Subject: Framework tender, radio-controlled bank mowers

Hello,

We buy machinery for a group of road and waterway authorities. Their crews cut embankments and flood banks with hand-held machines, and every season people are hurt on the slopes. We want a radio-controlled mower on tracks, so that the operator can stand on safe ground up to 150 m away. The framework covers 200 machines a year.

It must cut a swath of 900 mm on banks of up to 45 degrees, driving up, down and across, and stay put there if its power fails. The cutting height is set from the transmitter, anywhere from 30 to 240 mm. On the level we need at least 2.8 km/h. Besides cutting, allow 3.5 kW for travel and auxiliaries.

Crews work four hours at a stretch, far from any mains supply, and carry petrol in cans. If the machine has a main electrical system, it must be 48 V, for which our fitters are cleared. Rain, dust and wet cuttings are normal.

The mower shares a small trailer. It may be 1,700 mm long, 1,550 mm wide and 950 mm high at most, and weigh no more than 500 kg.

ISO 5395 applies: the blades must stand still within 5 s of a stop. A stop button on the machine and a lost radio signal must both stop tracks and blades. The operator must also be able to drive with the blades at rest, to cross paths.

Bids are compared on purchase price and on upkeep. Aim at 24,000 euros per machine. Our depots must be able to change blades, tracks and other wearing parts with hand tools, and bearings and other bought wearing parts must be trade sizes that more than one supplier sells.

Regards,
Joint purchasing office

**Design reasoning**

## What a 45 degree bank asks

The design mass is 360 kg. Adding up all parts, the bought units at their catalogue masses, gives an estimate of 414 kg, so I use 414 for the loads.

- Weight: 414 × 9.81 = 4.06 kN. Pull along a 45 degree bank: 2.87 kN.
- The track's cords run at a radius of 114.6 mm on the sprocket. Each sprocket needs 2.87 kN × 0.1146 / 2 = 165 N m to hold, and about 181 N m to climb with 10% rolling resistance.
- The centre of mass is estimated at 324 mm high and 394 mm ahead of the last roller: atan(394/324) = 51 degrees before it tips backwards.

## Four choices that fix the layout

| Question | Taken | Weighed against it | Why that loses |
|---|---|---|---|
| Power | Petrol engine for the cutter, generator for electric tracks | Batteries alone | Four hours at half of 14.4 kW is 29 kWh, about 190 kg at 150 Wh/kg. With some 340 kg for the rest, that passes 500 kg |
| | | Hydrostatic tracks | Two pumps, two motors, tank and cooler work against the price, and pressure hoses must follow the lifting engine |
| Engine's place | On the deck, rising with it | On the chassis, belt to the deck | Over 210 mm of height, with shafts 171 mm apart, the belt would tilt by 32 degrees either way from mid height |
| Track gear | Worm reducer, motor upright | In-line gear and motor | The motor is 230 long. With some 120 of gear on each side, 272 of the 972 between the side plates remains, and the batteries need 326 |
| Blade stop | Clutch-brake on the crankshaft | Stopping the engine | The generator would stop too, and every drive with the blades at rest would live off 1 kWh of battery |

## Width, from the blade tip outward

The tips sweep a radius of 450. The deck's rim stands at 468 to 471, the side plate at 486 to 490 and the track at 500 to 680. The fender ends at 700, so the machine is 1400 wide. Across a bank, the outer lugs at 676 and the 324 height give 64 degrees before it rolls over.

Four rollers at a pitch of 310 put 930 of track on the ground. Two tracks 180 wide press with 4.06 kN / 0.335 m² = 12 kPa.

## Lifting deck and engine together

Four arms of 220 swing through 72 degrees and move the rim from 0 to 260. Tie rods keep the arms parallel. Two electric cylinders act on cranks of 84. For about 110 kg, each pushes 1.08 kN × 220 / 84 / 2 = 1.4 kN, and each is rated at 6 kN. Their 100 stroke takes 20 s at 5 mm/s.

The cylinder pins run in slots with 12 of travel. The cylinders therefore only lift, and the deck can ride up 12 × 220 / 84 = 31 over a bump.

## Cutter, and its stop within 5 s

The engine gives 43 N m at 3200 rpm. Pulleys of 112 and 180 turn this into 69 N m at 1990 rpm, with the tips at 94 m/s. Two blades swing on M16 bolts, so that they give way to stones.

With current, the clutch drives the blades; without it, springs brake them with 12 N m. Blades, spindle and pulleys come to an estimated 0.139 kg m² at the crank: 0.139 × 335 / 12 = 3.9 s. The clutch body hangs through a 174 hole in the deck, closed from below by a removable pan. The pulley that drives the generator sits above the clutch and turns with the engine.

## Track drive: needed against given

| | Needed per side | Given |
|---|---|---|
| Holding on 45 degrees | 165 N m | Spring brake 5 N m × 40 = 200 N m |
| Climbing 45 degrees | 181 N m | 4.8 N m × 40 × 0.73 = 140 N m continuous up to half speed, 280 peak |
| Speed | 2.8 km/h | 75 rpm × 10 teeth × 72 = 3.2 km/h |

At 280 N m the 25 shaft sees 16T/πd³ = 91 MPa of shear. The track's pull of 2.4 kN, 47.5 from the bearing, adds 76 MPa of bending, both before the keyways' notches and the track's pretension; the shaft's fatigue strength with these is still to be calculated. A 6205 bearing sits right beside the sprocket hub, its middle 47.5 from the track's centre line, so the reducer's own bearings carry only about a third of the pull. The reducer is bolted on both faces, to the side plate and to the control box.

## Two hundred a year: sheet, tube and sand castings

The price aim decides the processes. At this volume press tools would not pay, so the body is laser-cut and folded. The wheels, 1600 rollers a year among them, justify sand-casting patterns.

| Pieces | Material | Process | What it asks of the shape |
|---|---|---|---|
| Side plates, track beams | S355, 4 and 3 | Laser, fold | Few bends, holes cut in the flat |
| Cross tubes, sills, outriggers | S235 tube | Saw | Square ends, fillet welds |
| Deck, engine platform | S235 | Laser, roll or fold | Plain arcs, slots for belt travel |
| Shell, control box | DC01, 1.5 and 2 | Laser, fold | Flat facets |
| Clutch pan | DC01, 2 | Spin | Round, with a centre hole that also drains |
| Rollers; idlers and sprockets | Cast iron; ductile iron | Sand-cast, turn | Draft, turned bearing seats or bore |
| Axles; drive shafts and spindle | C45; 42CrMo4 | Turn | Circlip grooves, milled keyways |
| Pulleys, but for the clutch's own | Aluminium 6061-T6 | Turn, broach | Grooves to ISO 4183 |
| Blades | Wear steel 450 HB, 6 | Laser, fold, grind | One crank, ground edge |

## Bought units and wiring

Engine, clutch-brake, generator, reducers, motors, cylinders, rubber tracks, belts and bearings are bought. Four 12 V batteries in series give 48 V, and a converter gives 24 V for controls and lift. The cables to cylinders and light run inside the tubes under the side plates' ledges. Engine leads and fuel hose have slack for the full lift. The aerial stands outside, because a steel shell would shield it.

The stop button carries the supply of the brakes, the clutch and all relay coils. Pressing it brakes tracks and blades and stops the engine; a lost signal brakes tracks and blades too.

## Building and servicing it

The frame is welded and coated, then gets wheels, drives, tracks and the contents of its control box. The deck is built with its engine on the floor, and the chassis is lowered over it. Tank, fenders and shell follow.

To change cutter belts, take off the pan, unplug the clutch, loosen the engine platform's four bolts, back off the jack screws and slide the platform 18 forward. Lift the belts off the spindle pulley and turn the clutch's body until its socket points to the rear. The deck's hole then leaves 18 behind the socket, against 5 with the clutch central, and the belts are 10 thick. Work them down past the socket first, then slide the platform back until the clutch is central in the hole, and work them out round the rest. For a track, the idler draws back by 90. Blades come off with one bolt and nut each.

## Check against the brief

- **900 mm swath:** met, 900.
- **Cutting height 30 to 240:** met, 15 to 275; the blades cut 15 above the rim.
- **45 degree banks:** missed for continuous climbing. 140 N m per side lasts to about 31 degrees; steeper climbs are short-time duty. Reducers and motors must give at least 181 N m continuously, which asks 181 / (40 × 0.73) = 6.2 N m of each motor; the driver's current, the room beside the control box, the price and the mass are to be worked out. Mass added there raises the 181 and, being behind the last rollers, lowers the tipping angle. The tracks' grip, up, down and across, and the engine's oil supply at 45 degrees are to be tested.
- **Staying put without power:** the brakes hold by calculation, 200 against 165 N m; whether the tracks grip the bank is to be tested.
- **2.8 km/h on the level:** met, 3.2.
- **3.5 kW for travel and auxiliaries:** the generator is rated for just that, but whether its single belt carries it over the 80 pulley isn't shown and must be worked out. At full output it takes about 11 of the engine's 43 N m, which leaves the cutter some 51 N m.
- **Four hours away from mains:** met only with refuelling from cans, as the tank holds 7 L; time per tank to be tested.
- **48 V:** met.
- **Size:** met, 1520 × 1400 × 850; the support rollers may add up to 180 of length.
- **500 kg:** met, 360 by design and 414 by the parts estimate, both without the stronger drives and the support rollers; to be weighed with them.
- **Blades at rest in 5 s:** 3.9 s calculated; to be tested.
- **The rest of ISO 5395:** not shown; guards, thrown objects and the safety of the controls are to be checked against it before release.
- **Stop button and lost signal:** provided; to be tested.
- **Driving with blades at rest:** met.
- **150 m of radio range; rain, dust and cuttings:** to be tested.
- **Hand tools:** met for blades and tracks; working the belts past the clutch and changing the pressed-in bearings are to be tested.
- **Trade sizes:** met for ball bearings, belts and tracks; a second source for the clutch-brake with its pulley is to be confirmed.
- **24,000 euros, and upkeep:** neither is costed; both sums must include the stronger drives, the support rollers and the moved exhaust outlet. Untooled sheet, trade worm reducers and sand castings serve the price.

Two dangers I don't accept: with the deck at the top, the tipping angle falls to about 48 degrees, and a dead stop while backing down 45 degrees can rear the machine. Such banks are driven with the deck low, which alone isn't enough: before release, low support rollers behind the tracks, within the 1700 of length allowed, must catch the machine after a dead stop from full speed at any deck height, yet roll over the foot of a bank without stranding it. The exhaust ends under the deck and is cooled only while the blades turn, so the engine must not idle over dry stubble. Before release, the outlet must move clear of grass, hands, tank, fuel hose, cables and the engine's air grille, at every deck height. Deck vibration is to be measured on the first machine.

The model that follows has neither these two changes nor the stronger drives yet, and all three hold up its release. Dead stops on a tethered machine, driving on and off a bank over the support rollers, and the heat around the new outlet are to be tested.

design.py (build123d, millimetres) builds the pieces and their assembly, and ends with product, the parts list, where each made piece names the folder of its shop programs. Its other words: bodies: what moves as one, the first standing still; joins: how the copies of a body hold; joints: a tree, each at 0 in the pose drawn; loops: pins that close a linkage; couples: gears, screws, belts and cables; cables: drawn only; order: each copy with the way it comes from, and how far; show: about six seconds of the product at work; yearly: how many are made in a year; spec: the ratings, loads, sizes and flows of such a product; drives: what moves each axis. Part 1 of 5:

FILE: design.py
"""Tracked robotic lawn mower: 900 mm cut, petrol engine, two electric track drives, electric deck lift. The nose points to -y."""

import math

from build123d import *


RIGHT, LEFT = SIDES = (-1, 1)
UP = (Align.CENTER, Align.CENTER, Align.MIN)
DOWN = (Align.CENTER, Align.CENTER, Align.MAX)
CLEAR = {3: 3.4, 4: 4.5, 5: 5.5, 6: 6.6, 8: 9, 10: 11, 12: 13}  # clearance holes
PITCH = {3: 0.5, 4: 0.7, 5: 0.8, 6: 1, 8: 1.25, 10: 1.5, 12: 1.75, 16: 2}
LEAD = 0.5  # lead-in chamfer
SMALL_HOLE = 7  # under this a hole in sheet keeps its edge
EDGE_BREAK = 0.3  # brushed onto the cut edges of sheet that a hand meets; with edge=0 a piece is the blank as cut
PRESS = 0.02  # interference of a bearing's outer ring: seats N7, each with a shoulder
SLIP = 0.02  # comes off a shaft that slides into a hub
WELD_PLAY = 0.2  # round a shaft that is welded into a plate

# Shell
SHELL_T, SHELL_R = 1.5, 1.5
SHELL_X = 481
NOSE = (308, -646, 686)  # top corner of the nose
CHEEK = (SHELL_X, -520, 700)  # front end of the side crease
HAUNCH = (SHELL_X, 600, 710)  # its rear end
RIDGE = (322, 74, 841)
ROOF_END = (538, 767)  # y, z
TAIL = (770, 560)  # y, z
NOSE_LOW, CHEEK_LOW = 485, 448
FOOT_X, FOOT_Y = 456, (-450, 520)  # the shell's inward flange
SHELL_BOLT_X, SHELL_BOLT_Y = 467, (-350, 200, 480)
LEAF = [(4, 220), (4, 268), (60, 253), (58, 270), (73, 286), (57, 302), (104, 349), (92, 354), (101, 392), (70, 382), (67, 395), (35, 366), (34, 428), (25, 421)]  # half of the vent, from the nose's edge
LEAF_TIP = 470
MESH_T, MESH_SIZE, MESH_AT = 1, (250, 290), 345
MESH_HOLE, MESH_PITCH = (11, 6), (14, 8)
LIGHT_X, LIGHT_Z, LIGHT_H, LIGHT_OUT = 427, 539, 37, 12
BEZEL_T, DIFFUSER_T, DIFFUSER_R = 2, 3, 3
DIFFUSER_BOND = 1.5  # elastic, along each bezel: it lets the acrylic grow on the steel
LIGHT_LEAD, LIGHT_HOLE, LEAD_BOSS = (-400, 557), 8, 3  # x, z of the lead's hole
HATCH_W, HATCH_FROM, HATCH_TO, HATCH_GAP = 460, 40, 445, 1.5  # along the roof, from the ridge
HATCH_LIP, HATCH_FRAME_T, HATCH_FLANGE = 8, 3, 20
HINGE_X, LATCH_AT, LATCH_HOLE = 112, 415, 19.2
LATCH_PLAY, LATCH_RAMP = 0.5, 3  # the cam's nose under the frame, and what its ramps draw in
GRILLE_AT, GRILLE_HOLE, GRILLE_PITCH, GRILLE_COUNT = 235, (18, 8), (30, 16), (6, 16)  # the engine draws its air through the lid
PANEL_AT, PANEL_HOLE = 130, 22.3  # controls, down the rear slope
STOP_X, KEY_X, METER_X, METER_D = -330, -240, -140, 52
AERIAL_X, AERIAL_D, AERIAL_H = 0, 13, 55
COAX_D, COAX_PITCH, COAX_HOLE, COAX_NUT, COAX_OUT, COAX_IN = 6.35, 25.4 / 36, 6.5, (8, 2), 8, 10  # its socket: RP-SMA, 1/4-36 UNS
VENT_D, VENT_PITCH, VENT_AT = 24, 55, (26, 62)  # two staggered rows of air holes, down the rear slope and ahead of the control box

# Fenders
WIDTH = 1400
FENDER_T, FENDER_R = 2, 2
FENDER_NOSE = [(-580, 432), (-615, 413), (-630, 384)]
FENDER_REAR, FENDER_LIP, FENDER_HEEL = 830, 22, -598  # from the heel on, the lip falls to the nose's tip
FENDER_BOLT_X, FENDER_BOLT_Y, FENDER_TAB = 438, (-200, 400), 28
BRACKET_T, BRACKET_ROOT, BRACKET_TIP, BRACKET_END, BRACKET_Y = 8, 19, 8, 690, (-380, 20, 420)  # they bear 500 N on the fender's edge

# Chassis
PLATE_T, PLATE_R = 4, 4
PLATE_X, PLATE_TOP, PLATE_LOW = 490, 430, 115
PLATE_FRONT, PLATE_KNEE, PLATE_REAR = -450, -330, 800
LEDGE_X, LEDGE_END, LEDGE_NARROW_X = 370, 595, 466
PLATE_WINDOWS = [(-30, 270, 240, 170), (355, 270, 290, 170)]  # y, z, length, height
TUBE, TUBE_WALL, TUBE_R = 50, 2, 4
CROSS_TUBES = [(565, 391), (655, 145)]  # y, z
FRONT_TUBE_Y, FRONT_TUBE_L = -420, 880
SILL_W, SILL_FRONT = 40, -295  # the sill carries the track beam's twist back to the lower cross tube
SILL_DRAIN = 8  # in the cap that keeps the sill's rear end square under that twist
LEDGE_TUBE = (40, 30)  # it carries the lift cylinder's lug, and is the conduit for the cables
CONDUIT_Y, CONDUIT_HOLE, CONDUIT_BORE = (500, 120, -415), 20, 15  # in at the top, out at the top to the cylinder, out at the bottom to the light
OUTRIGGER_L, OUTRIGGER_Y = 146, (-255, -170)

# Running gear: rubber track 180 x 72 x 44
TRACK_X, TRACK_W, TRACK_T, TRACK_LINKS = 590, 180, 14, 44
CORD = 4.6  # steel cords, over the inner face
LUG_H = 16
LUG = [(20, -12), (50, -12), (68, -1), (88, -1), (88, 15), (62, 15), (47, 5), (41, 5), (41, 21), (27, 21), (27, 3), (20, 3)]  # across, along
LUG_GROOVE, LUG_GROOVE_X = (1.5, 1), range(24, 88, 7)  # width and depth; they rib the lug's top
HORN_X, HORN_W, HORN_L, HORN_H = 21, 14, 28, 25
TRACK_HOLE, TRACK_RIB = (22, 36), (38, 3)
ROLLER_R, ROLLER_W, ROLLER_FIRST, ROLLER_PITCH, ROLLERS = 65, 104, -315, 310, 4
ROLLER_GAP, ROLLER_WAIST, ROLLER_DISH, ROLLER_SEAT = 64, 56, 116, 41
ROLLER_Z = LUG_H + TRACK_T + ROLLER_R
ROLLER_Y = [ROLLER_FIRST + k * ROLLER_PITCH for k in range(ROLLERS)]
IDLER_Y, IDLER_Z, IDLER_R = -488.5, 252, 88
IDLER_RIM, IDLER_WEB, IDLER_HUB, IDLER_SEAT = 22, 10, 66, 30
SPROCKET_Y, SPROCKET_Z, SPROCKET_R, SPROCKET_TEETH = 720, 265, 110, 10
TOOTH_H, TOOTH_ROOT, TOOTH_TIP = 13, 28, 14
SPROCKET_T, SPROCKET_HUB, SPROCKET_IN, SPROCKET_OUT = 18, 52, 40, 22
WHEEL_WINDOWS, DRAFT = 5, 2
CARRIER_Y, CARRIER_R, CARRIER_W, CARRIER_X = 140, 45, 46, 622
AXLE_D, AXLE_END, AXLE_THREAD, AXLE_TAP = 20, 16, 10, 24
AXLE_PLAY, AXLE_LEAD, WHEEL_FLOAT = 0.8, 1, 0.4  # an axle goes into its beam or fork with play, which the bolts draw up; the wheel floats between two circlips
CARRIER_AXLE_D, SHOULDER_D = 26, 40
B6204, B6205, B6206 = (20, 47, 14, 28.6), (25, 52, 15, 33.6), (30, 62, 16, 40)  # bore, outside, width, inner ring
BEAM_T, BEAM_TOP, BEAM_FRONT, BEAM_REAR = 3, 195, -300, 605
BEAM_W = 2 * (ROLLER_SEAT + AXLE_END + BEAM_T)
BEAM_LOBE, BEAM_SCALLOP = 28, 45
GUIDE_WALL, GUIDE_R, GUIDE_L = 4, 8, 220
GUIDE_SLOT, GUIDE_SLOTS = (32, 8), (50, 110, 170)  # from its mouth; they show the slider and let mud out
DRAW_BACK = 90  # the idler's way back to the guide's mouth: with room for the weld, it frees 145 of track
SLIDER, SLIDER_R, SLIDER_L, SLIDER_CAP, SLIDER_CAP_T = 40, 8, 202, 35, 8
YOKE_T, FORK_T, FORK_REACH = 10, 6, 102
NUT_PLATE_T, PINCH_AT, TENSION_SCREW_L = 16, 25, 150
WASHER_D, WASHER_T = 44, 5

# Track drives: worm reducer of frame 63 with a 110 mm brake motor
REDUCER_X, REDUCER_W, REDUCER_HUB_L, REDUCER_RATIO = 409, 104, 112, 40
WORM_OFFSET, MOTOR_FACE, MOTOR_SIZE, MOTOR_L, MOTOR_HOLES = 63, 95, 110, 230, 90
REDUCER_PCD, REDUCER_SPIGOT, FLANGE_D, FLANGE_T = 95, 80, 116, 10
SHIM_T, SHIM_TAB = 1, (10, 30)  # the reducer slides in with this play, and a shim fills it
SHAFT_D, SHAFT_COLLAR, HOUSING_D = 25, 32, 66
KEY_W, KEY_H, KEY_DEEP, LONG_KEY, SHORT_KEY = 8, 7, 4, 50, 25  # DIN 6885
HUB_KEYWAY = (KEY_W, 3.3)  # width, depth

# Deck lift
PIVOT_Y, PIVOT_RISE = (-340, 280), 36
PIVOT_Z = PLATE_TOP + PIVOT_RISE
BLOCK_X, BLOCK_W, BLOCK_L, BLOCK_H, BLOCK_BOLTS, BLOCK_BORE = 424, 44, 76, 58, 52, 28
CROSS_D, JOURNAL_D, JOURNAL_END = 30, 25, 453
CRANK_X, CRANK_T, ARM_L, TIE_L, CRANK_HUB, CRANK_EYE = 335, 10, 220, 190, 28, 20
ARM_ANGLE, CRANK_ANGLE = -9, 81  # from +y, as it stands
RAM_X, RAM_TAB_T, RAM_CRANK, RAM_PIN, RAM_EYE = 386, 5, 84, 10, 11
RAM_FOOT = (-20, 538)  # y, z
RAM_FLOAT = 12  # slot in the cylinder's crank: the cylinders only lift, and the deck rides 30 up over the ground
SLEEVE_D, SLEEVE_L, ARM_BORE = 16, 13, 18
CUT_HEIGHT, LIFT = 95, 260  # of the deck's rim over the ground: as it stands, and at most

# Deck; heights are measured from the rim's lower edge
CUT, SPINDLE_Y, EDGE_Z = 900, 60, 15  # the rim meets the ground before the blades do
DOUBLER_T, DOUBLER_SIZE = 4, (360, 200)  # from leg to leg of the platform, against the belts' pull
DECK_T, DECK_H, DECK_R, RIM_PROUD = 3, 120, 468, 3
FRONT_R, FRONT_CENTRE, FRONT_ANGLE, FRONT_H = 680, 168, 44, 55  # the flaps hang 65 ahead of the blades: folded in, they stay 12 short of them
SKIRT_T, FLAPS, SLIT, BAND_T, BAND_H = 4, 11, 2, 2, 30
RIVETS, RIVET_D = 17, 5
RAIL_T, RAIL_H, RAIL_END = 6, 35, 325
BLADE_T, BLADE_W, BLADE_R, BLADE_DROP, BLADE_PIVOT, BLADE_BEND = 6, 80, 20, 30, 270, (42, 102)
BLADE_BEVEL, BLADE_LAND, BLADE_EDGE, BLADE_SLEEVE = 30, 0.5, 112, 24
BLADE_NUT = (24, 16.4)  # ISO 7042 M16: across flats, height
HOLDER_T, HOLDER_W, HUB_D, HUB_NOSE, CUP_D, CUP_WALL, CUP_H = 12, 64, 56, 38, 95, 3, 35
HOLDER_Z = BLADE_DROP + BLADE_T + 0.5
SPINDLE_D, SPINDLE_COLLAR, SPINDLE_BEARINGS = 30, 36, (73, 137)
QUILL_D, QUILL_FLANGE, QUILL_FLANGE_T, QUILL_PCD = 76, 130, 8, 108
BELT_W, BELT_H, BELT_RISE, GROOVE_DEEP = 12.7, 10, 2.8, 13.8  # section XPA, grooves to ISO 4183; the rim stands BELT_RISE over the pitch line
CUTTER_BELTS, CHARGE_BELT = (144, 159, 174), 194
SPINDLE_PULLEY, CRANK_PULLEY, CHARGE_PULLEY = 180, 112, 80  # pitch diameters
PULLEY_LOW, PULLEY_WEB, PULLEY_HIGH, PULLEY_TOP, PULLEY_DISH = 135, 156, 183, 204, 140
ENGINE_Y = SPINDLE_Y + 170.8  # belts XPA 807
GENERATOR_Y = ENGINE_Y + 214.6  # belt XPA 732
PLATFORM_Z, PLATFORM_W, PLATFORM_FOOT, PLATFORM_Y = 228, 340, 48, (-45, 520)
PLATFORM_BOLT_X, PLATFORM_BOLT_Y = 198, (0, 400)
LEG_WINDOW, LEG_WINDOW_Y, LEG_WINDOW_Z = (150, 52), (110, 290), 176  # air for the clutch, and the way to its plug
TOP_WINDOW, TOP_WINDOW_Y = (270, 115), 42  # in the platform, under the engine's cylinder
SLACKEN, TAKE_UP = 18, 8  # travel in the slots, to change a belt and to tighten it
ENGINE_HOLES, CRANKSHAFT_D, CRANKSHAFT_L, CRANK_KEY = 180, 25.4, 110, 6.35
GENERATOR_HOLES, GENERATOR_SHAFT = 80, 19
CRANK_KEY_L, CRANK_BOLT_L = 80, 50.8
CRANK_WASHER_D, CRANK_WASHER_BORE, CRANK_WASHER_T = 40, 11.5, 8  # it bridges the clutch's bore under the bolt's full preload
CRANK_KEYWAY, GENERATOR_KEYWAY = (CRANK_KEY, 3), (6, 2.8)
JACK_T, JACK_SIZE, JACK_Y, JACK_Z, JACK_SCREW_L = 10, (40, 45), -76, 28, 55

# Blade clutch: an electromagnetic clutch-brake on the crankshaft, pulley up; its body hangs through the deck's top into a pan
CLUTCH_D, CLUTCH_DISC, CLUTCH_COIL, CLUTCH_HUB, CLUTCH_NECK = 142, 134, 121, 35, 90  # diameters
CLUTCH_BACK, CLUTCH_END, CLUTCH_SKIRT, CLUTCH_FACE, CLUTCH_BRAKE = 90, 96, 102, 123, 133  # heights of the field's back, the hub's end, the rotor's rim, the friction face and the brake ring
CLUTCH_PLATE, CLUTCH_GAP, CLUTCH_WALL = 6, 0.4, 3
CLUTCH_FORK, CLUTCH_FORK_Y, CLUTCH_SOCKET = (20, 16, 9), -55, (10, 16, 24)
PAN_R, PAN_T, PAN_CORNER, PAN_LIP, PAN_FLANGE, PAN_FLOOR, PAN_DRAIN = 87, 2, 8, 4, 117, 78, 12  # PAN_R leaves room for the platform's travel
PAN_BOLT_R, PAN_BOLT_ANGLES = 105, (30, 150, 235, 305)  # it fits one way only
RIB, RIB_PLAY = (42, 10, 6), 1  # on the pan's floor: the field's fork rides loosely on it
CLUTCH_LEAD, LEAD_CLIP_Y = 5, 390  # a P-clip holds the lead on the platform's leg

# Exhaust: the tail pipe ends under the deck's top, where the blades' air cools the gas and carries it out
SILENCER_AT, OUTLET_Y, OUTLET_OUT, OUTLET_ANGLE = (-160, -230, 85), -180, 60, 45  # on the engine
PIPE_D, PIPE_WALL, PIPE_R, PIPE_LEGS, PIPE_GAP = 28, 1.5, 56, (42, 95), 6
PIPE_FLANGE, PIPE_FLANGE_T, PIPE_SCREWS = (66, 38), 4, [(-24, 0), (24, 0)]

# Control box and fuel tank
BOX_T, BOX_W, BOX_Y, BOX_Z, BOX_LIP = 2, 658, (590, 795), (170, 425), 24
COVER_SCREW_X = (-300, -150, 0, 150, 300)
GASKET_T, GASKET_GAP, GASKET_LAP = 3, 2, 7  # free, squeezed, and to each side of the box's end
BATTERY, BATTERY_X = (77, 181, 167), [-260 + 83 * k for k in range(4)]
PAD_GAP = 5  # the strap squeezes its soft pad, which takes up the batteries' heights
FRAME_T, FRAME_SIZE = 6, (374, 198)  # of rubber: it gives way to cases that come up to 2 over size
STRAP_T, STRAP_W, STRAP_SPAN, STRAP_Y, PAD_T, STRAP_BOLT_L = 8, 30, 353, 692, 6, 200
TRAY_AT, TRAY_T, TRAY_W, TRAY_H, TRAY_SPAN, TRAY_PLAY = (-190, -428), 3, 120, 30, 94, 3  # the starter's battery stands on the front tube, as a weight against rearing
DRIVER_AT, DRIVER_HOLES = (140, 275), (160, 90)  # x, z on the front wall
DRIVER_STRIP, DRIVER_PITCH = (42, -30), 15  # each channel has a terminal strip with its own supply: - W V U + and + U V W -
DRIVER_POLES = {"plus": -2, "phases": 0, "minus": 2}  # pitches outward from a strip's middle
CONTACTOR_AT, CONTROL_FUSE_AT, FUSE_AT, UNIT_HOLES = (282, 235), (282, 290), (282, 335), 50
CONVERTER_AT, RECEIVER_AT = (100, 240), (225, 255)  # x, z on the cover
BOARD_AT, BOARD_SIZE, BOARD_T, BOARD_HOLES, STANDOFF_H = (120, 350), (160, 100), 1.6, (150, 90), 8
BOARD_PLUGS = {"supply": (-50, -39), "right lift": (-21, -39), "left lift": (21, -39), "light": (44, -39), "valve": (60, -39),
               "stop": (-58, 40), "engine": (-36, 40), "driver": (-13, 41), "receiver": (14, 41), "fan": (32, 41), "contactor": (56, 40),
               "right brake": (56, 2), "left brake": (70, 2), "clutch": (-53.5, 30)}
FAN_AT, OUTLET_AT = (270, 365), (-270, 365)  # the air leaves over the batteries
LOUVRE, LOUVRE_FLOOR = (92, 14), 3
END_GLAND, TOP_GLANDS = (755, 392), [(x, 650) for x in (-290, -220, -150)]
PANEL_WAYS = {"stop": (-5, 5, 5), "key": (5, 5, 5), "meter": (5, -5, 5), "light": (-5, -5, 5)}  # the cables in each gland: place and diameter
LIFT_WAYS = {"right lift": (-5, 5, 6), "left lift": (5, 5, 6), "engine": (-5, -5, 6), "valve": (5, -5, 4), "aerial": (0, 0, 3)}
GENERATOR_WAYS = {"plus": (5, 3, 8), "minus": (-5, 3, 8), "sensor": (0, -6, 4), "clutch": (6, -5.5, CLUTCH_LEAD)}
MOTOR_WAYS = {"phases": (-4, 0, 12), "encoder": (5.5, 4, 6), "brake": (5.5, -4, 5)}
TANK_T, TANK_SIZE, TANK_AT, TANK_TAB = 1.5, (380, 140, 140), (105, 670), 26  # 7 litres
NECK_AT, NECK_D, NECK_BORE, NECK_TOP, NECK_THREAD, NECK_PITCH = (200, 628), 45, 39, 731, 15, 1.5
NECK_PLATE_T, NECK_PLATE_W, TAP_Z = 3, 110, 14
SPILL_D, SPILL_WALL, SPILL_H = 100, 2, 35  # a cup round the neck catches what runs through the roof
SPIGOT_D, SPIGOT_WALL, SPIGOT_L, DRAIN_Y, SPOUT_X = 10, 1, 60, -38, 343  # its hose leads past the box to the ground
PICK_UP, VALVE_TAIL = (14, 28), 24  # a weighted filter on a hose follows the fuel on a slope
STUD_L = 12  # clinch studs M5 hold the tank, so that the box's top has no open hole

# Lift cylinder
LINEAR_ACTUATOR_RET = 270  # pin to pin, drawn in; with the stroke added when out
LINEAR_ACTUATOR_PIN = 10.2  # pin holes
LINEAR_ACTUATOR_LUG = 28  # rear eye's width and thickness
LINEAR_ACTUATOR_SLOT = 6.2  # slot across both eyes for a flat tab, 0 in solid eyes that go inside a fork
LINEAR_ACTUATOR_FORK = 34  # depth of the rod's slot behind its pin
LINEAR_ACTUATOR_ROD = 25  # rod diameter, also the front eye's thickness
LINEAR_ACTUATOR_TUBE = 38  # tube diameter
LINEAR_ACTUATOR_MOTOR = 46  # motor diameter
LINEAR_ACTUATOR_OFF = 46  # tube's axis to motor's axis
LINEAR_ACTUATOR_CAN = 92  # motor length above the gearbox
LINEAR_ACTUATOR_GEAR = 45  # gearbox height

# Rod end M12
ROD_END_FEMALE_D = 12  # bore in the ball (H7)
ROD_END_FEMALE_TH = 12  # thread
ROD_END_FEMALE_B = 16  # ball width
ROD_END_FEMALE_C = 12  # eye width
ROD_END_FEMALE_HEAD = 30  # eye diameter
ROD_END_FEMALE_BALL = 22.23  # ball diameter
ROD_END_FEMALE_H = 50  # ball's centre to the end of the shank
ROD_END_FEMALE_TL = 22  # thread length
ROD_END_FEMALE_NECK = 17.5  # shank diameter
ROD_END_FEMALE_AF = 19  # hexagon across flats
ROD_END_FEMALE_HEX = 6.5  # hexagon length

# Circlip DIN 471, 25
EXTERNAL_CIRCLIP_T = 1.2  # ring thickness
EXTERNAL_CIRCLIP_LUG = 4.4  # height of the lugs, across the ring
EXTERNAL_CIRCLIP_B = 3  # ring's width opposite the gap
EXTERNAL_CIRCLIP_HOLE = 2  # plier holes
EXTERNAL_CIRCLIP_WIDE = 4  # width of a lug, along the ring
EXTERNAL_CIRCLIP_GROOVE = 23.9  # groove diameter
CLIP_GROOVE = 1.3  # groove width
EXTERNAL_CIRCLIP_GAP = 4.2  # gap between the lugs, fitted
AXLE_CIRCLIP = (19, 4, 2.6, 3.6)  # DIN 471, 20: groove, lugs, width and gap

# Friction hinge
TORQUE_HINGE_L = 60  # length along the pin
TORQUE_HINGE_W = 60  # width, open flat
TORQUE_HINGE_T = 7  # leaf thickness
TORQUE_HINGE_K = 16  # barrel diameter
TORQUE_HINGE_PIN = 8  # pin diameter
TORQUE_HINGE_HAND = 1  # 1 left: the fixed leaf at the left, seen from the front with the longer barrel at the bottom; -1 right
TORQUE_HINGE_SPLIT = 37.2  # length of the fixed leaf's barrel
TORQUE_HINGE_PX = 36  # screw pitch across the pin
TORQUE_HINGE_PY = 36  # screw pitch along the pin
TORQUE_HINGE_HOLE = 6.4  # screw hole
TORQUE_HINGE_SINK = 13.44  # countersink diameter

# Stop button
EMERGENCY_STOP_D = 22  # threaded body in the hole
EMERGENCY_STOP_COLLAR = 29.5  # collar diameter
EMERGENCY_STOP_COLLAR_H = 11  # collar height
EMERGENCY_STOP_HEAD = 40  # mushroom head diameter
EMERGENCY_STOP_HEAD_H = 19  # head height
EMERGENCY_STOP_RISE = 39  # head's top above the panel, without a key
EMERGENCY_STOP_TRAVEL = 5  # travel to the latch
EMERGENCY_STOP_KEY_D = 0  # lock barrel in the head, 0 for twist release
EMERGENCY_STOP_PANEL = SHELL_T  # panel thickness that it is drawn for
EMERGENCY_STOP_MAX_PANEL = 5  # thickest panel
EMERGENCY_STOP_NUT = 29  # fixing ring diameter
EMERGENCY_STOP_NUT_H = 6  # fixing ring height
EMERGENCY_STOP_DEEP = 47  # depth behind the panel's front, without solder tabs
EMERGENCY_STOP_BLOCK_W = 10  # width of one contact block
EMERGENCY_STOP_BLOCK_L = 38  # length of the contact blocks
EMERGENCY_STOP_BLOCKS = 2  # contact blocks side by side
EMERGENCY_STOP_SCREW = 5.5  # head of a terminal screw, turned from behind (0: solder tabs)
EMERGENCY_STOP_TERM_W = 0  # solder tab's width (0: screw terminals)
EMERGENCY_STOP_TERM_T = 0  # solder tab's thickness
EMERGENCY_STOP_TERM_L = 0  # solder tab's length

# Key switch
KEY_SELECTOR_SWITCH_BEZEL = 30  # bezel diameter
KEY_SELECTOR_SWITCH_RIM = 9  # bezel height above the panel
KEY_SELECTOR_SWITCH_FACE = 19  # diameter of the turning part in the bezel
KEY_SELECTOR_SWITCH_TALL = 42  # highest point above the panel
KEY_SELECTOR_SWITCH_DRAWN = 45
KEY_SELECTOR_SWITCH_PANEL = SHELL_T  # panel thickness that the nut is drawn for
KEY_SELECTOR_SWITCH_BLOCKS = 1  # contact blocks, side by side
KEY_SELECTOR_SWITCH_DEPTH = 45  # depth behind the panel's front, without wires

# Fan
FAN_S = 80  # side of the square frame
FAN_T = 25  # depth of the frame
FAN_P = 71.5  # pitch of the four screw holes
FAN_HOLE = 4.3  # screw hole
FAN_FL = 4  # thickness of each of the two flanges
FAN_BORE = 76.4  # air duct's inner diameter
FAN_HUB = 35  # rotor hub's diameter
FAN_BLADES = 7  # blades
FAN_ARMS = 4  # struts that hold the motor
FAN_ARM = 3  # depth of the struts
FAN_WIRE = 1.4  # lead's outer diameter

# Cable gland M32 x 1.5
GLAND_D, GLAND_HOLE, GLAND_BORE, GLAND_INSERT = 32, 32.2, 22, 26
GLAND_THREAD, GLAND_HEX, GLAND_H, GLAND_FLATS, GLAND_NUT = 9, 8.4, 35, 36, (41, 7)

# Wave washer for a bearing 6206
WAVE_WASHER_OD, WAVE_WASHER_ID, WAVE_WASHER_T, WAVE_WASHER_HIGH = 61.6, 52.3, 0.7, 2.8  # 5.5 high when free

# Bonded seal M10
SEAL_BORE, SEAL_WEB, SEAL_D, SEAL_T, SEAL_LIP = 10.7, 12.6, 16, 1.5, 0.2


def polar(length, degrees):
    return Vector(length * math.cos(math.radians(degrees)), length * math.sin(math.radians(degrees)))


def square(a, b=None):
    return [(i * a / 2, j * (b or a) / 2) for i in SIDES for j in SIDES]


def outline(points, radius=0):
    """A flat face through the points, its corners rounded."""
    with BuildSketch() as sketch:
        with BuildLine():
            Polyline(*points, close=True)
        make_face()
        if radius:
            fillet(sketch.vertices(), radius)
    face = sketch.face()
    return face if face.normal_at().Z > 0 else -face


def half_section(points):
    """The face to revolve about z, from (radius, z) points."""
    return Plane.XZ * outline(points)


def bent(corners, t, r):
    """The section of a bent sheet: one face runs through the corners, the metal lies to its left, r is the inside radius."""
    points = [Vector(p) for p in corners]
    ways = [(b - a).normalized() for a, b in zip(points, points[1:])]
    left = lambda way, by: Vector(-way.Y, way.X) * by
    with BuildSketch() as section:
        with BuildLine():
            for by in (0, t):
                at = points[0] + left(ways[0], by)
                for corner, u, v in zip(points[1:], ways, ways[1:]):
                    turn = math.atan2(u.cross(v).Z, u.dot(v))
                    back = (r + t if turn > 0 else r) * math.tan(abs(turn) / 2)
                    start, end = corner - u * back + left(u, by), corner + v * back + left(v, by)
                    Line(at, start)
                    TangentArc(start, end, tangent=u)
                    at = end
                Line(at, points[-1] + left(ways[-1], by))
            Line(points[0], points[0] + left(ways[0], t))
            Line(points[-1], points[-1] + left(ways[-1], t))
        make_face()
    return section.face()


def clipped(panel, origin, way):
    """What is left of a convex panel beyond a plane."""
    kept = []
    for a, b in zip(panel, panel[1:] + panel[:1]):
        p, q = (a - origin).dot(way), (b - origin).dot(way)
        kept += [a] * (p >= 0) + ([a + (b - a) * (p / (p - q))] if p * q < 0 else [])
    return kept


def break_edges(edges, size):
    if size:
        chamfer(edges, size)


def sheet_edges(part, t):
    """The cut edges on both faces of a sheet, but for those of small holes, where clinch parts and rivets need them square."""
    normals = {}
    for face in part.faces():
        for e in face.edges():
            normals.setdefault(e, []).append(face.normal_at(e @ 0.5))
    return [e for e, (a, *b) in normals.items() if b and a.dot(b[0]) < 0.5 and abs(e.length - t) > 1e-3 and not (e.is_closed and e.length < math.pi * SMALL_HOLE)]


def hole_edges(part, plane):
    """The rims of the holes in a part's face on that plane."""
    return [e for face in part.faces().filter_by(plane) if abs(plane.to_local_coords(face.center()).Z) < 1e-3 for wire in face.inner_wires() for e in wire.edges()]


def folded(panels, folds, t, r, edge, levels=(1,)):
    """Flats and bends of a sheet. panels: (outward normal, corners of the inner face); folds: pairs of panels that share a bend; levels: the faces whose cut edges are broken, 0 the inner and 1 the outer."""
    normals, flats = [Vector(n).normalized() for n, _ in panels], [[Vector(p) for p in corners] for _, corners in panels]
    lines = []
    for i, j in folds:
        along, angle = normals[i].cross(normals[j]).normalized(), normals[i].get_angle(normals[j])
        on = next(Vector(p) for p in panels[j][1] if abs((Vector(p) - Vector(panels[i][1][0])).dot(normals[i])) < 1e-6)
        back = r * math.tan(math.radians(angle / 2))
        ways = normals[i].cross(along), along.cross(normals[j])
        for k, way in zip((i, j), ways):
            flats[k] = clipped(flats[k], on + way * back, way)
        lines.append((i, j, along, angle, on, [on + way * back for way in ways], ways))
    solids = []
    for k, (flat, n) in enumerate(zip(flats, normals)):
        on_bend = lambda p: any(abs((p - start).dot(way)) < 1e-6 for i, j, *_, starts, ways in lines for at, start, way in zip((i, j), starts, ways) if at == k)
        with BuildPart() as plate:
            extrude(Face(Wire.make_polygon(flat)), t, dir=n)
            break_edges([e for level in levels for e in plate.edges().group_by(Axis(flat[0], n))[-level] if not on_bend(e.center())], edge)
        solids.append(plate.part)
    for i, j, along, angle, on, starts, ways in lines:
        spans = [[(p - on).dot(along) for p in flats[k] if abs((p - start).dot(way)) < 1e-6] for k, start, way in zip((i, j), starts, ways)]
        a, b = starts[0] + along * max(map(min, spans)), starts[0] + along * min(map(max, spans))
        section = Face(Wire.make_polygon([a, b, b + normals[i] * t, a + normals[i] * t]))
        solids.append(Solid.revolve(section, angle, Axis(a - normals[i] * r, along)))
    return solids


# The shell's facets
def sloping(start, end):
    """A plane across the mower from one (y, z) to another: x runs across, y along the slope."""
    return Plane(origin=(0, *start), x_dir=(1, 0, 0), z_dir=(0, start[1] - end[1], end[0] - start[0]))


HOOD_PLANE, ROOF_PLANE, SLOPE_PLANE = sloping(NOSE[1:], RIDGE[1:]), sloping(RIDGE[1:], ROOF_END), sloping(ROOF_END, TAIL)
FENDER_TOP = PLATE_TOP + FENDER_T
FACETS = {
    "hood": (HOOD_PLANE.z_dir, Vector(NOSE)),
    "roof": (ROOF_PLANE.z_dir, Vector(RIDGE)),
    "slope": (SLOPE_PLANE.z_dir, SLOPE_PLANE.origin),
    "tail": (Vector(0, 1, 0), Vector(0, *TAIL)),
    "nose": (Vector(0, -1, 0), Vector(NOSE)),
    "cheek": (Vector(CHEEK[1] - NOSE[1], NOSE[0] - CHEEK[0], 0).normalized(), Vector(NOSE)),
    "wall": (Vector(1, 0, 0), Vector(CHEEK)),
    "shoulder": ((Vector(HAUNCH) - Vector(CHEEK)).cross(Vector(RIDGE) - Vector(CHEEK)).normalized(), Vector(CHEEK)),
    "foot": (Vector(0, 0, -1), Vector(0, 0, FENDER_TOP)),
    "chin": (Vector(0, 0, -1), Vector(0, 0, NOSE_LOW - SHELL_T)),
    "jaw": (Vector(0, 0, -1), Vector(0, 0, CHEEK_LOW - SHELL_T)),
}


def sided(point, side):
    x, y, z = point
    return Vector(side * x, y, z)


def corner(names, side):
    """Where the inner faces of three facets meet."""
    (a, p), (b, q), (c, s) = [(n, n.dot(at) - SHELL_T) for n, at in map(FACETS.get, names.split())]
    return sided((b.cross(c) * p + c.cross(a) * q + a.cross(b) * s) / a.dot(b.cross(c)), side)


def across(name, *corners):
    """A facet that reaches from side to side, by its corners on the left."""
    return FACETS[name][0], [corner(f"{name} {c}", LEFT) for c in corners] + [corner(f"{name} {c}", RIGHT) for c in corners[::-1]]


def make_hood(edge=EDGE_BREAK):
    panels = [across("hood", "nose cheek", "cheek shoulder", "shoulder roof"), across("nose", "hood cheek", "cheek chin")]
    with BuildPart() as hood:
        add(folded(panels, [(0, 1)], SHELL_T, SHELL_R, edge))
        extrude(HOOD_PLANE * outline([*LEAF, (0, LEAF_TIP), *[(-x, y) for x, y in LEAF[::-1]]]), -SHELL_T, mode=Mode.SUBTRACT)
        break_edges(hole_edges(hood, HOOD_PLANE), edge)
    return hood.part


def make_roof(edge=EDGE_BREAK):
    panels = [across("roof", "hood shoulder", "shoulder slope"), across("slope", "roof shoulder", "shoulder wall", "wall tail"), across("tail", "slope wall", "wall foot")]
    neck = SLOPE_PLANE.to_local_coords(Axis((*NECK_AT, 0), (0, 0, 1)).intersect(SLOPE_PLANE))
    with BuildPart() as roof:
        add(folded(panels, [(0, 1), (1, 2)], SHELL_T, SHELL_R, edge))
        with BuildSketch(ROOF_PLANE):
            with Locations((0, (HATCH_FROM + HATCH_TO) / 2)):
                RectangleRounded(HATCH_W, HATCH_TO - HATCH_FROM, 3)
            with Locations(*hinge_holes(-1)):
                Circle(CLEAR[6] / 2)
        extrude(amount=-SHELL_T, mode=Mode.SUBTRACT)
        with BuildSketch(SLOPE_PLANE):
            with Locations((STOP_X, PANEL_AT), (KEY_X, PANEL_AT)):
                Circle(PANEL_HOLE / 2)
            with Locations((KEY_X, PANEL_AT)):
                Rectangle(3.2, 12.95, align=(Align.CENTER, Align.MIN))  # keeps the switch from turning
            with Locations((METER_X, PANEL_AT)):
                Circle(METER_D / 2 + 0.25)
            with Locations((AERIAL_X, PANEL_AT)):
                Circle(COAX_HOLE / 2)
            with Locations((neck.X, neck.Y)):
                SlotCenterToCenter(24, NECK_D + 7, rotation=90)
            with Locations(*[((k + row / 2) * VENT_PITCH, at) for row, at in enumerate(VENT_AT) for k in range(-6, 7 - row)]):
                Circle(VENT_D / 2)
        extrude(amount=-SHELL_T, mode=Mode.SUBTRACT)
        break_edges(hole_edges(roof, ROOF_PLANE) + hole_edges(roof, SLOPE_PLANE), edge)
    return roof.part


def shell_side(side, edge):
    wall = [corner(f"wall {c}", side) for c in ("foot cheek", "cheek shoulder", "shoulder slope", "slope tail", "tail foot")]
    foot = [sided((x, y, FENDER_TOP + SHELL_T), side) for x, y in ((SHELL_X - SHELL_T, FOOT_Y[0]), (SHELL_X - SHELL_T, FOOT_Y[1]), (FOOT_X, FOOT_Y[1]), (FOOT_X, FOOT_Y[0]))]
    with BuildPart() as part:
        add(folded([((side, 0, 0), wall), ((0, 0, -1), foot)], [(0, 1)], SHELL_T, SHELL_R, edge))
        with Locations(*[(side * SHELL_BOLT_X, y, FENDER_TOP) for y in SHELL_BOLT_Y]):
            Cylinder(CLEAR[8] / 2, 4 * SHELL_T, mode=Mode.SUBTRACT)
    return part.part


def facet_plane(name, side):
    """Where a flat facet lies: the same plate serves both sides, turned over."""
    normal, at = sided(FACETS[name][0], side), corner("cheek wall shoulder", side)
    return Plane(at + normal * SHELL_T * (side == LEFT), x_dir=normal.cross(Vector(0, 0, side)), z_dir=normal * -side)


def flat_facet(name, corners, edge, holes=()):
    flat = lambda p: tuple(facet_plane(name, RIGHT).to_local_coords(p))[:2]
    with BuildPart() as plate:
        with BuildSketch():
            add(outline([flat(corner(f"{name} {c}", RIGHT)) for c in corners]))
            for at in holes:
                with Locations(flat(at)):
                    Circle(LIGHT_HOLE / 2, mode=Mode.SUBTRACT)
        extrude(amount=SHELL_T)
        break_edges(plate.edges().filter_by(Plane.XY), edge)
    return plate.part


def make_shell_cheek(edge=EDGE_BREAK):
    return flat_facet("cheek", ("wall shoulder", "shoulder hood", "hood nose", "nose chin", "wall jaw"), edge, [light_lead()])


def make_shell_shoulder(edge=EDGE_BREAK):
    return flat_facet("shoulder", ("wall cheek", "cheek hood", "hood roof", "roof slope", "slope wall"), edge)


def make_right_shell_side(edge=EDGE_BREAK):
    return shell_side(RIGHT, edge)


def make_left_shell_side(edge=EDGE_BREAK):
    return shell_side(LEFT, edge)


def diamond_hole(w, h, t, edge):
    """The hole through a sheet on z = 0, with its upper edge broken."""
    diamond = lambda by: outline([(-by * w / 2, 0), (0, -by * h / 2), (by * w / 2, 0), (0, by * h / 2)])
    with BuildPart() as hole:
        extrude(diamond(1), t)
        if edge:
            extrude(Pos(0, 0, t) * diamond(1 + 2 * edge * math.hypot(w, h) / (w * h)), -edge, taper=45)
    return hole.part


def make_vent_mesh(edge=EDGE_BREAK):
    half, (px, py) = [(0, LEAF[0][1]), *LEAF, (0, LEAF_TIP)], MESH_PITCH
    in_vent = lambda x, y: sum((a[1] > y) != (b[1] > y) and abs(x) < a[0] + (y - a[1]) * (b[0] - a[0]) / (b[1] - a[1]) for a, b in zip(half, half[1:])) % 2
    spots = [((i + j % 2 / 2) * px, j * py / 2) for i in range(-8, 9) for j in range(-33, 34)]
    spots = [(x, y) for x, y in spots if any(in_vent(x + step, y + MESH_AT) for step in (-3, 0, 3))]
    with BuildPart() as mesh:
        Box(*MESH_SIZE, MESH_T, align=UP)
        break_edges(mesh.edges().group_by(Axis.Z)[0], edge)
        with Locations(*spots):
            add(diamond_hole(*MESH_HOLE, MESH_T, edge), mode=Mode.SUBTRACT)
    return mesh.part


def hinge_holes(leaf_side):
    return [(s * HINGE_X + k * TORQUE_HINGE_PY / 2, HATCH_FROM + leaf_side * TORQUE_HINGE_PX / 2) for s in SIDES for k in SIDES]


def make_hatch_frame(edge=EDGE_BREAK):
    with BuildPart() as frame:
        with BuildSketch():
            with Locations((0, (HATCH_FROM + HATCH_TO) / 2 - 8)):
                RectangleRounded(HATCH_W + 30, HATCH_TO - HATCH_FROM + 44, 8)
            with Locations((0, (HATCH_FROM + HATCH_TO) / 2)):
                Rectangle(HATCH_W, HATCH_TO - HATCH_FROM - 2 * HATCH_LIP, mode=Mode.SUBTRACT)
                with GridLocations(HATCH_W - 2 * HATCH_LIP, 1, 2, 1):
                    RectangleRounded(2 * HATCH_LIP, HATCH_TO - HATCH_FROM, 3, mode=Mode.SUBTRACT)  # for the lid's flanges
            with Locations(*hinge_holes(-1)):
                Circle(CLEAR[6] / 2, mode=Mode.SUBTRACT)
        extrude(amount=HATCH_FRAME_T)
        break_edges(sheet_edges(frame, HATCH_FRAME_T), edge)
    return frame.part


def make_hatch_lid(edge=EDGE_BREAK):
    (px, py), (columns, rows) = GRILLE_PITCH, GRILLE_COUNT
    spots = [((i + j % 2 / 2) * px, GRILLE_AT + j * py / 2) for j in range(-rows, rows + 1) for i in range(-columns, columns + 1 - j % 2)]
    x, front, rear, low = HATCH_W / 2 - HATCH_GAP, HATCH_FROM + HATCH_GAP, HATCH_TO - HATCH_GAP, SHELL_T - HATCH_FLANGE
    with BuildPart() as lid:
        extrude(Plane.XZ.offset(-front) * bent([(x, low), (x, SHELL_T), (-x, SHELL_T), (-x, low)], SHELL_T, SHELL_R), rear - front, dir=(0, 1, 0))
        extrude(Plane.YZ * outline([(rear, low + 12), (rear - 12, low), (rear, low)]), x, both=True, mode=Mode.SUBTRACT)  # the flanges swing past the roof's edge
        with BuildSketch():
            with Locations(*hinge_holes(1)):
                Circle(CLEAR[6] / 2)
            with Locations((0, LATCH_AT)):
                Circle(LATCH_HOLE / 2)
        extrude(amount=SHELL_T, mode=Mode.SUBTRACT)
        break_edges(sheet_edges(lid, SHELL_T), edge)
        with Locations(*spots):
            add(diamond_hole(*GRILLE_HOLE, SHELL_T, edge), mode=Mode.SUBTRACT)
    return lid.part


def cheek_y(x):
    return NOSE[1] + (abs(x) - NOSE[0]) * (CHEEK[1] - NOSE[1]) / (CHEEK[0] - NOSE[0])


def light_lead():
    return Vector(LIGHT_LEAD[0], cheek_y(LIGHT_LEAD[0]), LIGHT_LEAD[1])


def light_line(out, short=0):
    """The light's course in plan, from left to right, so far off the shell and so much short of its ends."""
    normal = FACETS["cheek"][0]
    mitre = (normal + Vector(0, -1)) / (1 - normal.Y)
    half = [Vector(LIGHT_X, cheek_y(LIGHT_X)) + normal * out + normal.cross(Vector(0, 0, short)), Vector(*NOSE[:2]) + mitre * out]
    return half + [sided(p, RIGHT) for p in half[::-1]]


def make_light_bezel(edge=EDGE_BREAK):
    with BuildPart() as bezel:
        extrude(outline(light_line(0) + light_line(LIGHT_OUT)[::-1]), BEZEL_T)
        break_edges(sheet_edges(bezel, BEZEL_T), edge)
    return bezel.part


def diffuser_strip(height):
    foot = light_line(0.5, DIFFUSER_T)  # its ends return to the shell
    with BuildPart() as strip:
        extrude(bent([foot[0], *light_line(LIGHT_OUT - DIFFUSER_T, DIFFUSER_T), foot[-1]], DIFFUSER_T, DIFFUSER_R), height, dir=(0, 0, 1))
    return strip.part


def make_light_diffuser():
    return diffuser_strip(LIGHT_H - 2 * DIFFUSER_BOND)


def make_diffuser_bond():
    return diffuser_strip(DIFFUSER_BOND)


FENDER_EDGE = WIDTH / 2 - FENDER_T
NOSE_UNDER = [(y + FENDER_T / 2, z - FENDER_T) for y, z in FENDER_NOSE]


def make_fender_nose(edge=EDGE_BREAK):
    with BuildPart() as nose:
        extrude(Plane.YZ * bent(NOSE_UNDER[::-1], FENDER_T, FENDER_R), FENDER_EDGE - SHELL_X, dir=(1, 0, 0))
        break_edges(sheet_edges(nose, FENDER_T), edge)
    return nose.part

def fender(side, edge):
    front, low = NOSE_UNDER[0][0], PLATE_TOP - FENDER_LIP
    inner = [(SHELL_X, FENDER_REAR), (SHELL_X, TAIL[0]), (LEDGE_NARROW_X, TAIL[0]), (LEDGE_NARROW_X, FOOT_Y[1]), (FOOT_X, FOOT_Y[1]), (FOOT_X, FOOT_Y[0]), (SHELL_X, CHEEK[1]), (SHELL_X, front)]  # it follows the shell
    top = [sided((x, y, PLATE_TOP), side) for x, y in (*inner, (FENDER_EDGE, front), (FENDER_EDGE, FENDER_REAR))]
    lip = [sided((FENDER_EDGE, y, z), side) for y, z in ((FENDER_REAR, PLATE_TOP), (FENDER_REAR, low), (FENDER_HEEL, low), *FENDER_NOSE[::-1])]
    panels = [((0, 0, 1), top), ((side, 0, 0), lip)]
    with BuildPart() as part:
        add(folded(panels, [(0, 1)], FENDER_T, FENDER_R, edge, levels=(0, 1)))
        with BuildSketch(Plane.XY.offset(PLATE_TOP)):
            with Locations(*[(side * SHELL_BOLT_X, y) for y in SHELL_BOLT_Y]):
                Circle(CLEAR[10] / 2)  # M8, with room for three sheets in line
        extrude(amount=FENDER_T, mode=Mode.SUBTRACT)
        with BuildSketch(Plane.XY.offset(PLATE_TOP)):
            with Locations(*[(side * FOOT_X, y) for y in FENDER_BOLT_Y]):
                SlotCenterToCenter(2 * (FOOT_X - FENDER_BOLT_X), FENDER_TAB)
            with Locations(*[(side * FENDER_BOLT_X, y) for y in FENDER_BOLT_Y]):
                Circle(CLEAR[10] / 2, mode=Mode.SUBTRACT)
        extrude(amount=FENDER_T)
    return part.part


def make_right_fender(edge=EDGE_BREAK):
    return fender(RIGHT, edge)


def make_left_fender(edge=EDGE_BREAK):
    return fender(LEFT, edge)


def make_fender_bracket():
    corner_r, under = PLATE_R + PLATE_T, PLATE_TOP - BRACKET_ROOT
    shape = [(PLATE_X - PLATE_T, PLATE_TOP), (PLATE_X - PLATE_T, under - 16), (PLATE_X + 2, under - 16), (PLATE_X + 9, under), (BRACKET_END, PLATE_TOP - BRACKET_TIP), (BRACKET_END, PLATE_TOP)]
    with BuildPart() as bracket:
        with BuildSketch():
            add(outline(shape))
            with Locations((PLATE_X, PLATE_TOP)):
                RectangleRounded(TUBE, 2 * TUBE, corner_r, align=(Align.MAX, Align.MAX), mode=Mode.SUBTRACT)  # it fits the side plate's bend
        extrude(amount=BRACKET_T)
    return bracket.part


# Chassis
PLATE_IN, LEDGE_UNDER = PLATE_X - PLATE_T, PLATE_TOP - PLATE_T
CONDUIT_X, CONDUIT_Z, CONDUIT_FRONT = LEDGE_X + LEDGE_TUBE[0] / 2, LEDGE_UNDER - LEDGE_TUBE[1] / 2, FRONT_TUBE_Y - TUBE / 2
CONDUIT_L, SILL_L = CROSS_TUBES[0][0] - TUBE / 2 - CONDUIT_FRONT, CROSS_TUBES[1][0] + TUBE / 2 - SILL_FRONT
CONDUIT_HOLES = [(0, way * LEDGE_TUBE[1] / 2, y - CONDUIT_FRONT) for way, y in zip((1, 1, -1), CONDUIT_Y)]
TRACK_WHEELS = [(ROLLER_Y[0], ROLLER_Z, ROLLER_R), (ROLLER_Y[-1], ROLLER_Z, ROLLER_R), (SPROCKET_Y, SPROCKET_Z, SPROCKET_R), (IDLER_Y, IDLER_Z, IDLER_R)]


def runs(wheels):
    """For a band round (u, v, radius) wheels, anticlockwise: the outward direction of the run that leaves each, in degrees."""
    pairs = zip(wheels, wheels[1:] + wheels[:1])
    return [math.degrees(math.atan2(b[1] - a[1], b[0] - a[0]) - math.acos((a[2] - b[2]) / math.dist(a[:2], b[:2]))) for a, b in pairs]


def band_edges(wheels, out=0):
    """The arcs and runs of that band in turn, so far off the wheels."""
    angles, edges = runs(wheels), []
    point = lambda wheel, angle: Vector(*wheel[:2]) + polar(wheel[2] + out, angle)
    for k, wheel in enumerate(wheels):
        wrap = (angles[k] - angles[k - 1]) % 360
        edges.append(Edge.make_three_point_arc(*(point(wheel, angles[k] - wrap * f) for f in (1, 0.5, 0))))
        edges.append(Edge.make_line(point(wheel, angles[k]), point(wheels[(k + 1) % len(wheels)], angles[k])))
    return edges


def hull(wheels):
    return Face(Wire(band_edges(wheels)))


TOP_RUN = polar(1, runs(TRACK_WHEELS)[2])
CARRIER_Z = SPROCKET_Z + (SPROCKET_R - CARRIER_R - (CARRIER_Y - SPROCKET_Y) * TOP_RUN.X) / TOP_RUN.Y  # it touches the top run


def side_plate(side, edge):
    shape = [(PLATE_FRONT, PLATE_TOP + 20), (PLATE_FRONT, 355), (PLATE_KNEE, 295), (PLATE_KNEE, PLATE_LOW), (PLATE_REAR - 30, PLATE_LOW), (PLATE_REAR, PLATE_LOW + 30), (PLATE_REAR, PLATE_TOP + 20)]
    with BuildPart() as plate:
        section = bent([(PLATE_X, PLATE_LOW), (PLATE_X, PLATE_TOP), (LEDGE_X, PLATE_TOP)], PLATE_T, PLATE_R)
        extrude(Plane.XZ * section, PLATE_REAR, both=True)
        with BuildSketch(Plane.YZ):
            add(outline(shape, 10))
            for y, z, length, height in PLATE_WINDOWS:
                with Locations((y, z)):
                    RectangleRounded(length, height, 25, mode=Mode.SUBTRACT)
            with Locations((CARRIER_Y, CARRIER_Z)):
                Circle(CLEAR[10] / 2, mode=Mode.SUBTRACT)
            with Locations((SPROCKET_Y, SPROCKET_Z)):
                Circle(REDUCER_SPIGOT / 2 + 0.25, mode=Mode.SUBTRACT)
                with PolarLocations(REDUCER_PCD / 2, 4, 45):
                    Circle(CLEAR[8] / 2, mode=Mode.SUBTRACT)
        extrude(amount=PLATE_X, mode=Mode.INTERSECT)
        with BuildSketch(Plane.XY.offset(LEDGE_UNDER)):
            with Locations((LEDGE_NARROW_X, LEDGE_END)):
                RectangleRounded(PLATE_X, PLATE_REAR, 5, align=(Align.MAX, Align.MIN))  # room for the motor
            with Locations(*[(SHELL_BOLT_X, y) for y in SHELL_BOLT_Y], *[(FENDER_BOLT_X, y) for y in FENDER_BOLT_Y]):
                Circle(CLEAR[8] / 2)
            with Locations(*[(BLOCK_X, y + k * BLOCK_BOLTS / 2) for y in PIVOT_Y for k in SIDES]):
                SlotCenterToCenter(4, CLEAR[10])  # they take up what the welded frame strays
            with Locations(*[(CONDUIT_X, y) for y in CONDUIT_Y[:2]]):
                Circle(CONDUIT_HOLE / 2 + 5)  # round the grommets
        extrude(amount=PLATE_T, mode=Mode.SUBTRACT)
        break_edges(sheet_edges(plate, PLATE_T), edge)
        if side == RIGHT:
            mirror(about=Plane.YZ, mode=Mode.REPLACE)
    return plate.part


def make_right_side_plate(edge=EDGE_BREAK):
    return side_plate(RIGHT, edge)


def make_left_side_plate(edge=EDGE_BREAK):
    return side_plate(LEFT, edge)


def square_tube(length, w=TUBE, h=TUBE, wall=TUBE_WALL, radius=TUBE_R):
    with BuildPart() as tube:
        with BuildSketch():
            RectangleRounded(w, h, radius)
            RectangleRounded(w - 2 * wall, h - 2 * wall, radius - wall, mode=Mode.SUBTRACT)
        extrude(amount=length)
    return tube.part


def make_cross_tube():
    return square_tube(2 * PLATE_IN)


def make_front_tube():
    return square_tube(FRONT_TUBE_L)


def make_outrigger():
    return square_tube(OUTRIGGER_L, h=SILL_W)


def make_outrigger_cap():
    with BuildPart() as cap:
        with BuildSketch():
            RectangleRounded(OUTRIGGER_Y[1] - OUTRIGGER_Y[0] + TUBE, SILL_W, TUBE_R)
        extrude(amount=PLATE_T)
    return cap.part


def make_sill():
    return square_tube(SILL_L, w=SILL_W)


def make_sill_cap():
    with BuildPart() as cap:
        with BuildSketch():
            RectangleRounded(SILL_W, TUBE, TUBE_R)
            with Locations((0, PLATE_T + (SILL_DRAIN - TUBE) / 2)):
                Circle(SILL_DRAIN / 2, mode=Mode.SUBTRACT)
        extrude(amount=PLATE_T)
    return cap.part


def make_ledge_tube():
    with BuildPart() as tube:
        add(square_tube(CONDUIT_L, *LEDGE_TUBE))
        with Locations(*CONDUIT_HOLES):
            Cylinder(CONDUIT_HOLE / 2, 4 * TUBE_WALL, rotation=(90, 0, 0), mode=Mode.SUBTRACT)
    return tube.part


def make_cylinder_lug():
    rise = RAM_FOOT[1] - PLATE_TOP
    with BuildPart() as lug:
        with BuildSketch():
            add(outline([(-60, -rise), (60, -rise), (60, 10 - rise), (RAM_EYE + 19, -22), (RAM_EYE, 0), (-RAM_EYE, 0), (-RAM_EYE, -20), (-3, -32), (-3, -72), (-60, 10 - rise)]))
            Circle(RAM_EYE)
            Circle(RAM_PIN / 2 + 0.1, mode=Mode.SUBTRACT)
        extrude(amount=RAM_TAB_T)
    return lug.part


def make_track_beam(edge=EDGE_BREAK):
    low = ROLLER_Z - BEAM_LOBE
    shape = [(BEAM_FRONT, BEAM_TOP + 30), (BEAM_FRONT, BEAM_TOP - 22), (ROLLER_Y[0] - 48, low), (ROLLER_Y[-1] + 34, low), (BEAM_REAR, BEAM_TOP - 22), (BEAM_REAR, BEAM_TOP + 30)]
    with BuildPart() as beam:
        section = bent([(BEAM_W / 2, 0), (BEAM_W / 2, BEAM_TOP), (-BEAM_W / 2, BEAM_TOP), (-BEAM_W / 2, 0)], BEAM_T, BEAM_T)
        extrude(Plane.XZ * section, PLATE_REAR, both=True)
        with BuildSketch(Plane.YZ):
            add(outline(shape, 14))
            with Locations(*[(y + 0.72 * ROLLER_PITCH, low - 19) for y in ROLLER_Y[:-1]]):
                SlotCenterToCenter(30, 2 * BEAM_SCALLOP, mode=Mode.SUBTRACT)
            with Locations(*[(y, ROLLER_Z) for y in ROLLER_Y]):
                Circle(CLEAR[AXLE_THREAD] / 2, mode=Mode.SUBTRACT)
        extrude(amount=BEAM_W, both=True, mode=Mode.INTERSECT)
        break_edges(sheet_edges(beam, BEAM_T), edge)
    return beam.part


# Track tensioner
SLIDER_Y = IDLER_Y + FORK_REACH + YOKE_T
GUIDE_Y = SLIDER_Y + DRAW_BACK
SLIDER_Z = BEAM_TOP + SILL_W + GUIDE_WALL + SLIDER / 2
GUIDE_Z = BEAM_TOP + SILL_W + TUBE / 2
FORK_IN = IDLER_SEAT + AXLE_END


def make_tension_guide():
    with BuildPart() as guide:
        add(square_tube(GUIDE_L, wall=GUIDE_WALL, radius=GUIDE_R))
        with Locations(Location((0, -TUBE / 2, PINCH_AT), (90, 0, 0))):
            Cylinder(CLEAR[10] / 2, 4 * GUIDE_WALL, mode=Mode.SUBTRACT)
        with BuildSketch(Plane.YZ):
            with Locations(*[(0, at) for at in GUIDE_SLOTS]):
                SlotOverall(*GUIDE_SLOT, rotation=90)
        extrude(amount=TUBE, both=True, mode=Mode.SUBTRACT)
    return guide.part


def make_tension_plate():
    with BuildPart() as plate:
        with BuildSketch():
            RectangleRounded(TUBE, TUBE, GUIDE_R)
            Circle(16 / 2, mode=Mode.SUBTRACT)  # M16
        extrude(amount=NUT_PLATE_T)
    return plate.part


def make_tension_slider():
    return square_tube(SLIDER_L, SLIDER, SLIDER, GUIDE_WALL, SLIDER_R)


def make_slider_cap():
    with BuildPart() as cap:
        with BuildSketch():
            RectangleRounded(SLIDER_CAP, SLIDER_CAP, 5)
        extrude(amount=SLIDER_CAP_T)
    return cap.part


def make_idler_yoke():
    with BuildPart() as yoke:
        with BuildSketch():
            RectangleRounded(2 * (FORK_IN + FORK_T + 6), TUBE + 20, 4)
        extrude(amount=YOKE_T)
    return yoke.part


def make_idler_cheek():
    with BuildPart() as cheek:
        with BuildSketch():
            Circle(TUBE / 2)
            Rectangle(FORK_REACH, TUBE, align=(Align.MIN, Align.CENTER))
            Circle(CLEAR[AXLE_THREAD] / 2, mode=Mode.SUBTRACT)
        extrude(amount=FORK_T)
    return cheek.part


# Wheels and axles
def seat(bearing, mouth, shoulder=SHOULDER_D, fit=-PRESS, deeper=0):
    """(radius, z) points of a bearing's seat, from its mouth down to its shoulder."""
    r, floor = (bearing[1] + fit) / 2, mouth - bearing[2] - deeper
    return [(r + LEAD, mouth), (r, mouth - LEAD), (r, floor), (shoulder / 2, floor)]


def both_ends(points):
    return points + [(r, -z) for r, z in points[::-1]]


def roller_waist():
    return [(ROLLER_WAIST / 2, ROLLER_GAP / 2 - 11), (ROLLER_WAIST / 2 + 5, ROLLER_GAP / 2 - 5.5), (ROLLER_R, ROLLER_GAP / 2)]


def roller_dish():
    rim, boss, floor = ROLLER_DISH / 2, B6204[1] / 2 + 7, ROLLER_GAP / 2 + 6.5
    return [(rim, ROLLER_W / 2), (rim - 1.5, floor + 3.5), (rim - 5, floor), (boss + 5, floor - 2), (boss + 2, floor - 1), (boss, ROLLER_SEAT)]


def make_track_roller():
    tread = [(ROLLER_R, ROLLER_W / 2 - 1), (ROLLER_R - 1, ROLLER_W / 2)]
    with BuildPart() as roller:
        revolve(half_section(both_ends(roller_waist() + tread + roller_dish() + seat(B6204, ROLLER_SEAT))))
    return roller.part


def wheel_windows(radius, d, thickness):
    """The cast windows of a wheel, drafted both ways from the parting."""
    wide = d / 2 + thickness * math.tan(math.radians(DRAFT))
    with BuildPart() as windows:
        with PolarLocations(radius, WHEEL_WINDOWS, 18):
            Cone(d / 2, wide, thickness, align=UP)
            Cone(wide, d / 2, thickness, align=DOWN)
    return windows.part


def idler_skin():
    rim, web, hub = IDLER_RIM / 2, IDLER_WEB / 2, IDLER_HUB / 2
    return [(IDLER_R, rim), (IDLER_R - 9, rim), (IDLER_R - 11.5, web + 1.5), (IDLER_R - 15, web), (hub + 6, web), (hub + 2.5, web + 1.5), (hub + 1, web + 5), (hub, IDLER_SEAT)]


IDLER_WINDOW, SPROCKET_WINDOW = (56, 30), (66, 50)  # radius, diameter


def make_idler():
    with BuildPart() as idler:
        revolve(half_section(both_ends(idler_skin() + seat(B6204, IDLER_SEAT))))
        add(wheel_windows(*IDLER_WINDOW, IDLER_RIM), mode=Mode.SUBTRACT)
    return idler.part


def keyway(bore, width, depth):
    """A hub's keyway toward +x."""
    return outline([(0, -width / 2), (bore / 2 + depth, -width / 2), (bore / 2 + depth, width / 2), (0, width / 2)])


def sprocket_disc():
    root, tip = SPROCKET_R - 6, SPROCKET_R + TOOTH_H
    with BuildPart() as disc:
        with BuildSketch() as flat:
            Circle(SPROCKET_R)
            with PolarLocations(0, SPROCKET_TEETH):
                add(outline([(root, -TOOTH_ROOT / 2 - 2), (tip, -TOOTH_TIP / 2), (tip, TOOTH_TIP / 2), (root, TOOTH_ROOT / 2 + 2)]))
            fillet(flat.vertices(), 3)
        extrude(amount=SPROCKET_T / 2, taper=DRAFT)
        mirror(about=Plane.XY)
        add(wheel_windows(*SPROCKET_WINDOW, SPROCKET_T), mode=Mode.SUBTRACT)
    return disc.part


def sprocket_hub():
    hub, web = SPROCKET_HUB / 2, SPROCKET_T / 2
    return [(hub, 4 - SPROCKET_IN), (hub + 1, -web - 4), (hub + 5, -web), (hub + 5, web), (hub + 1, web + 4), (hub + 0.5, SPROCKET_OUT)]
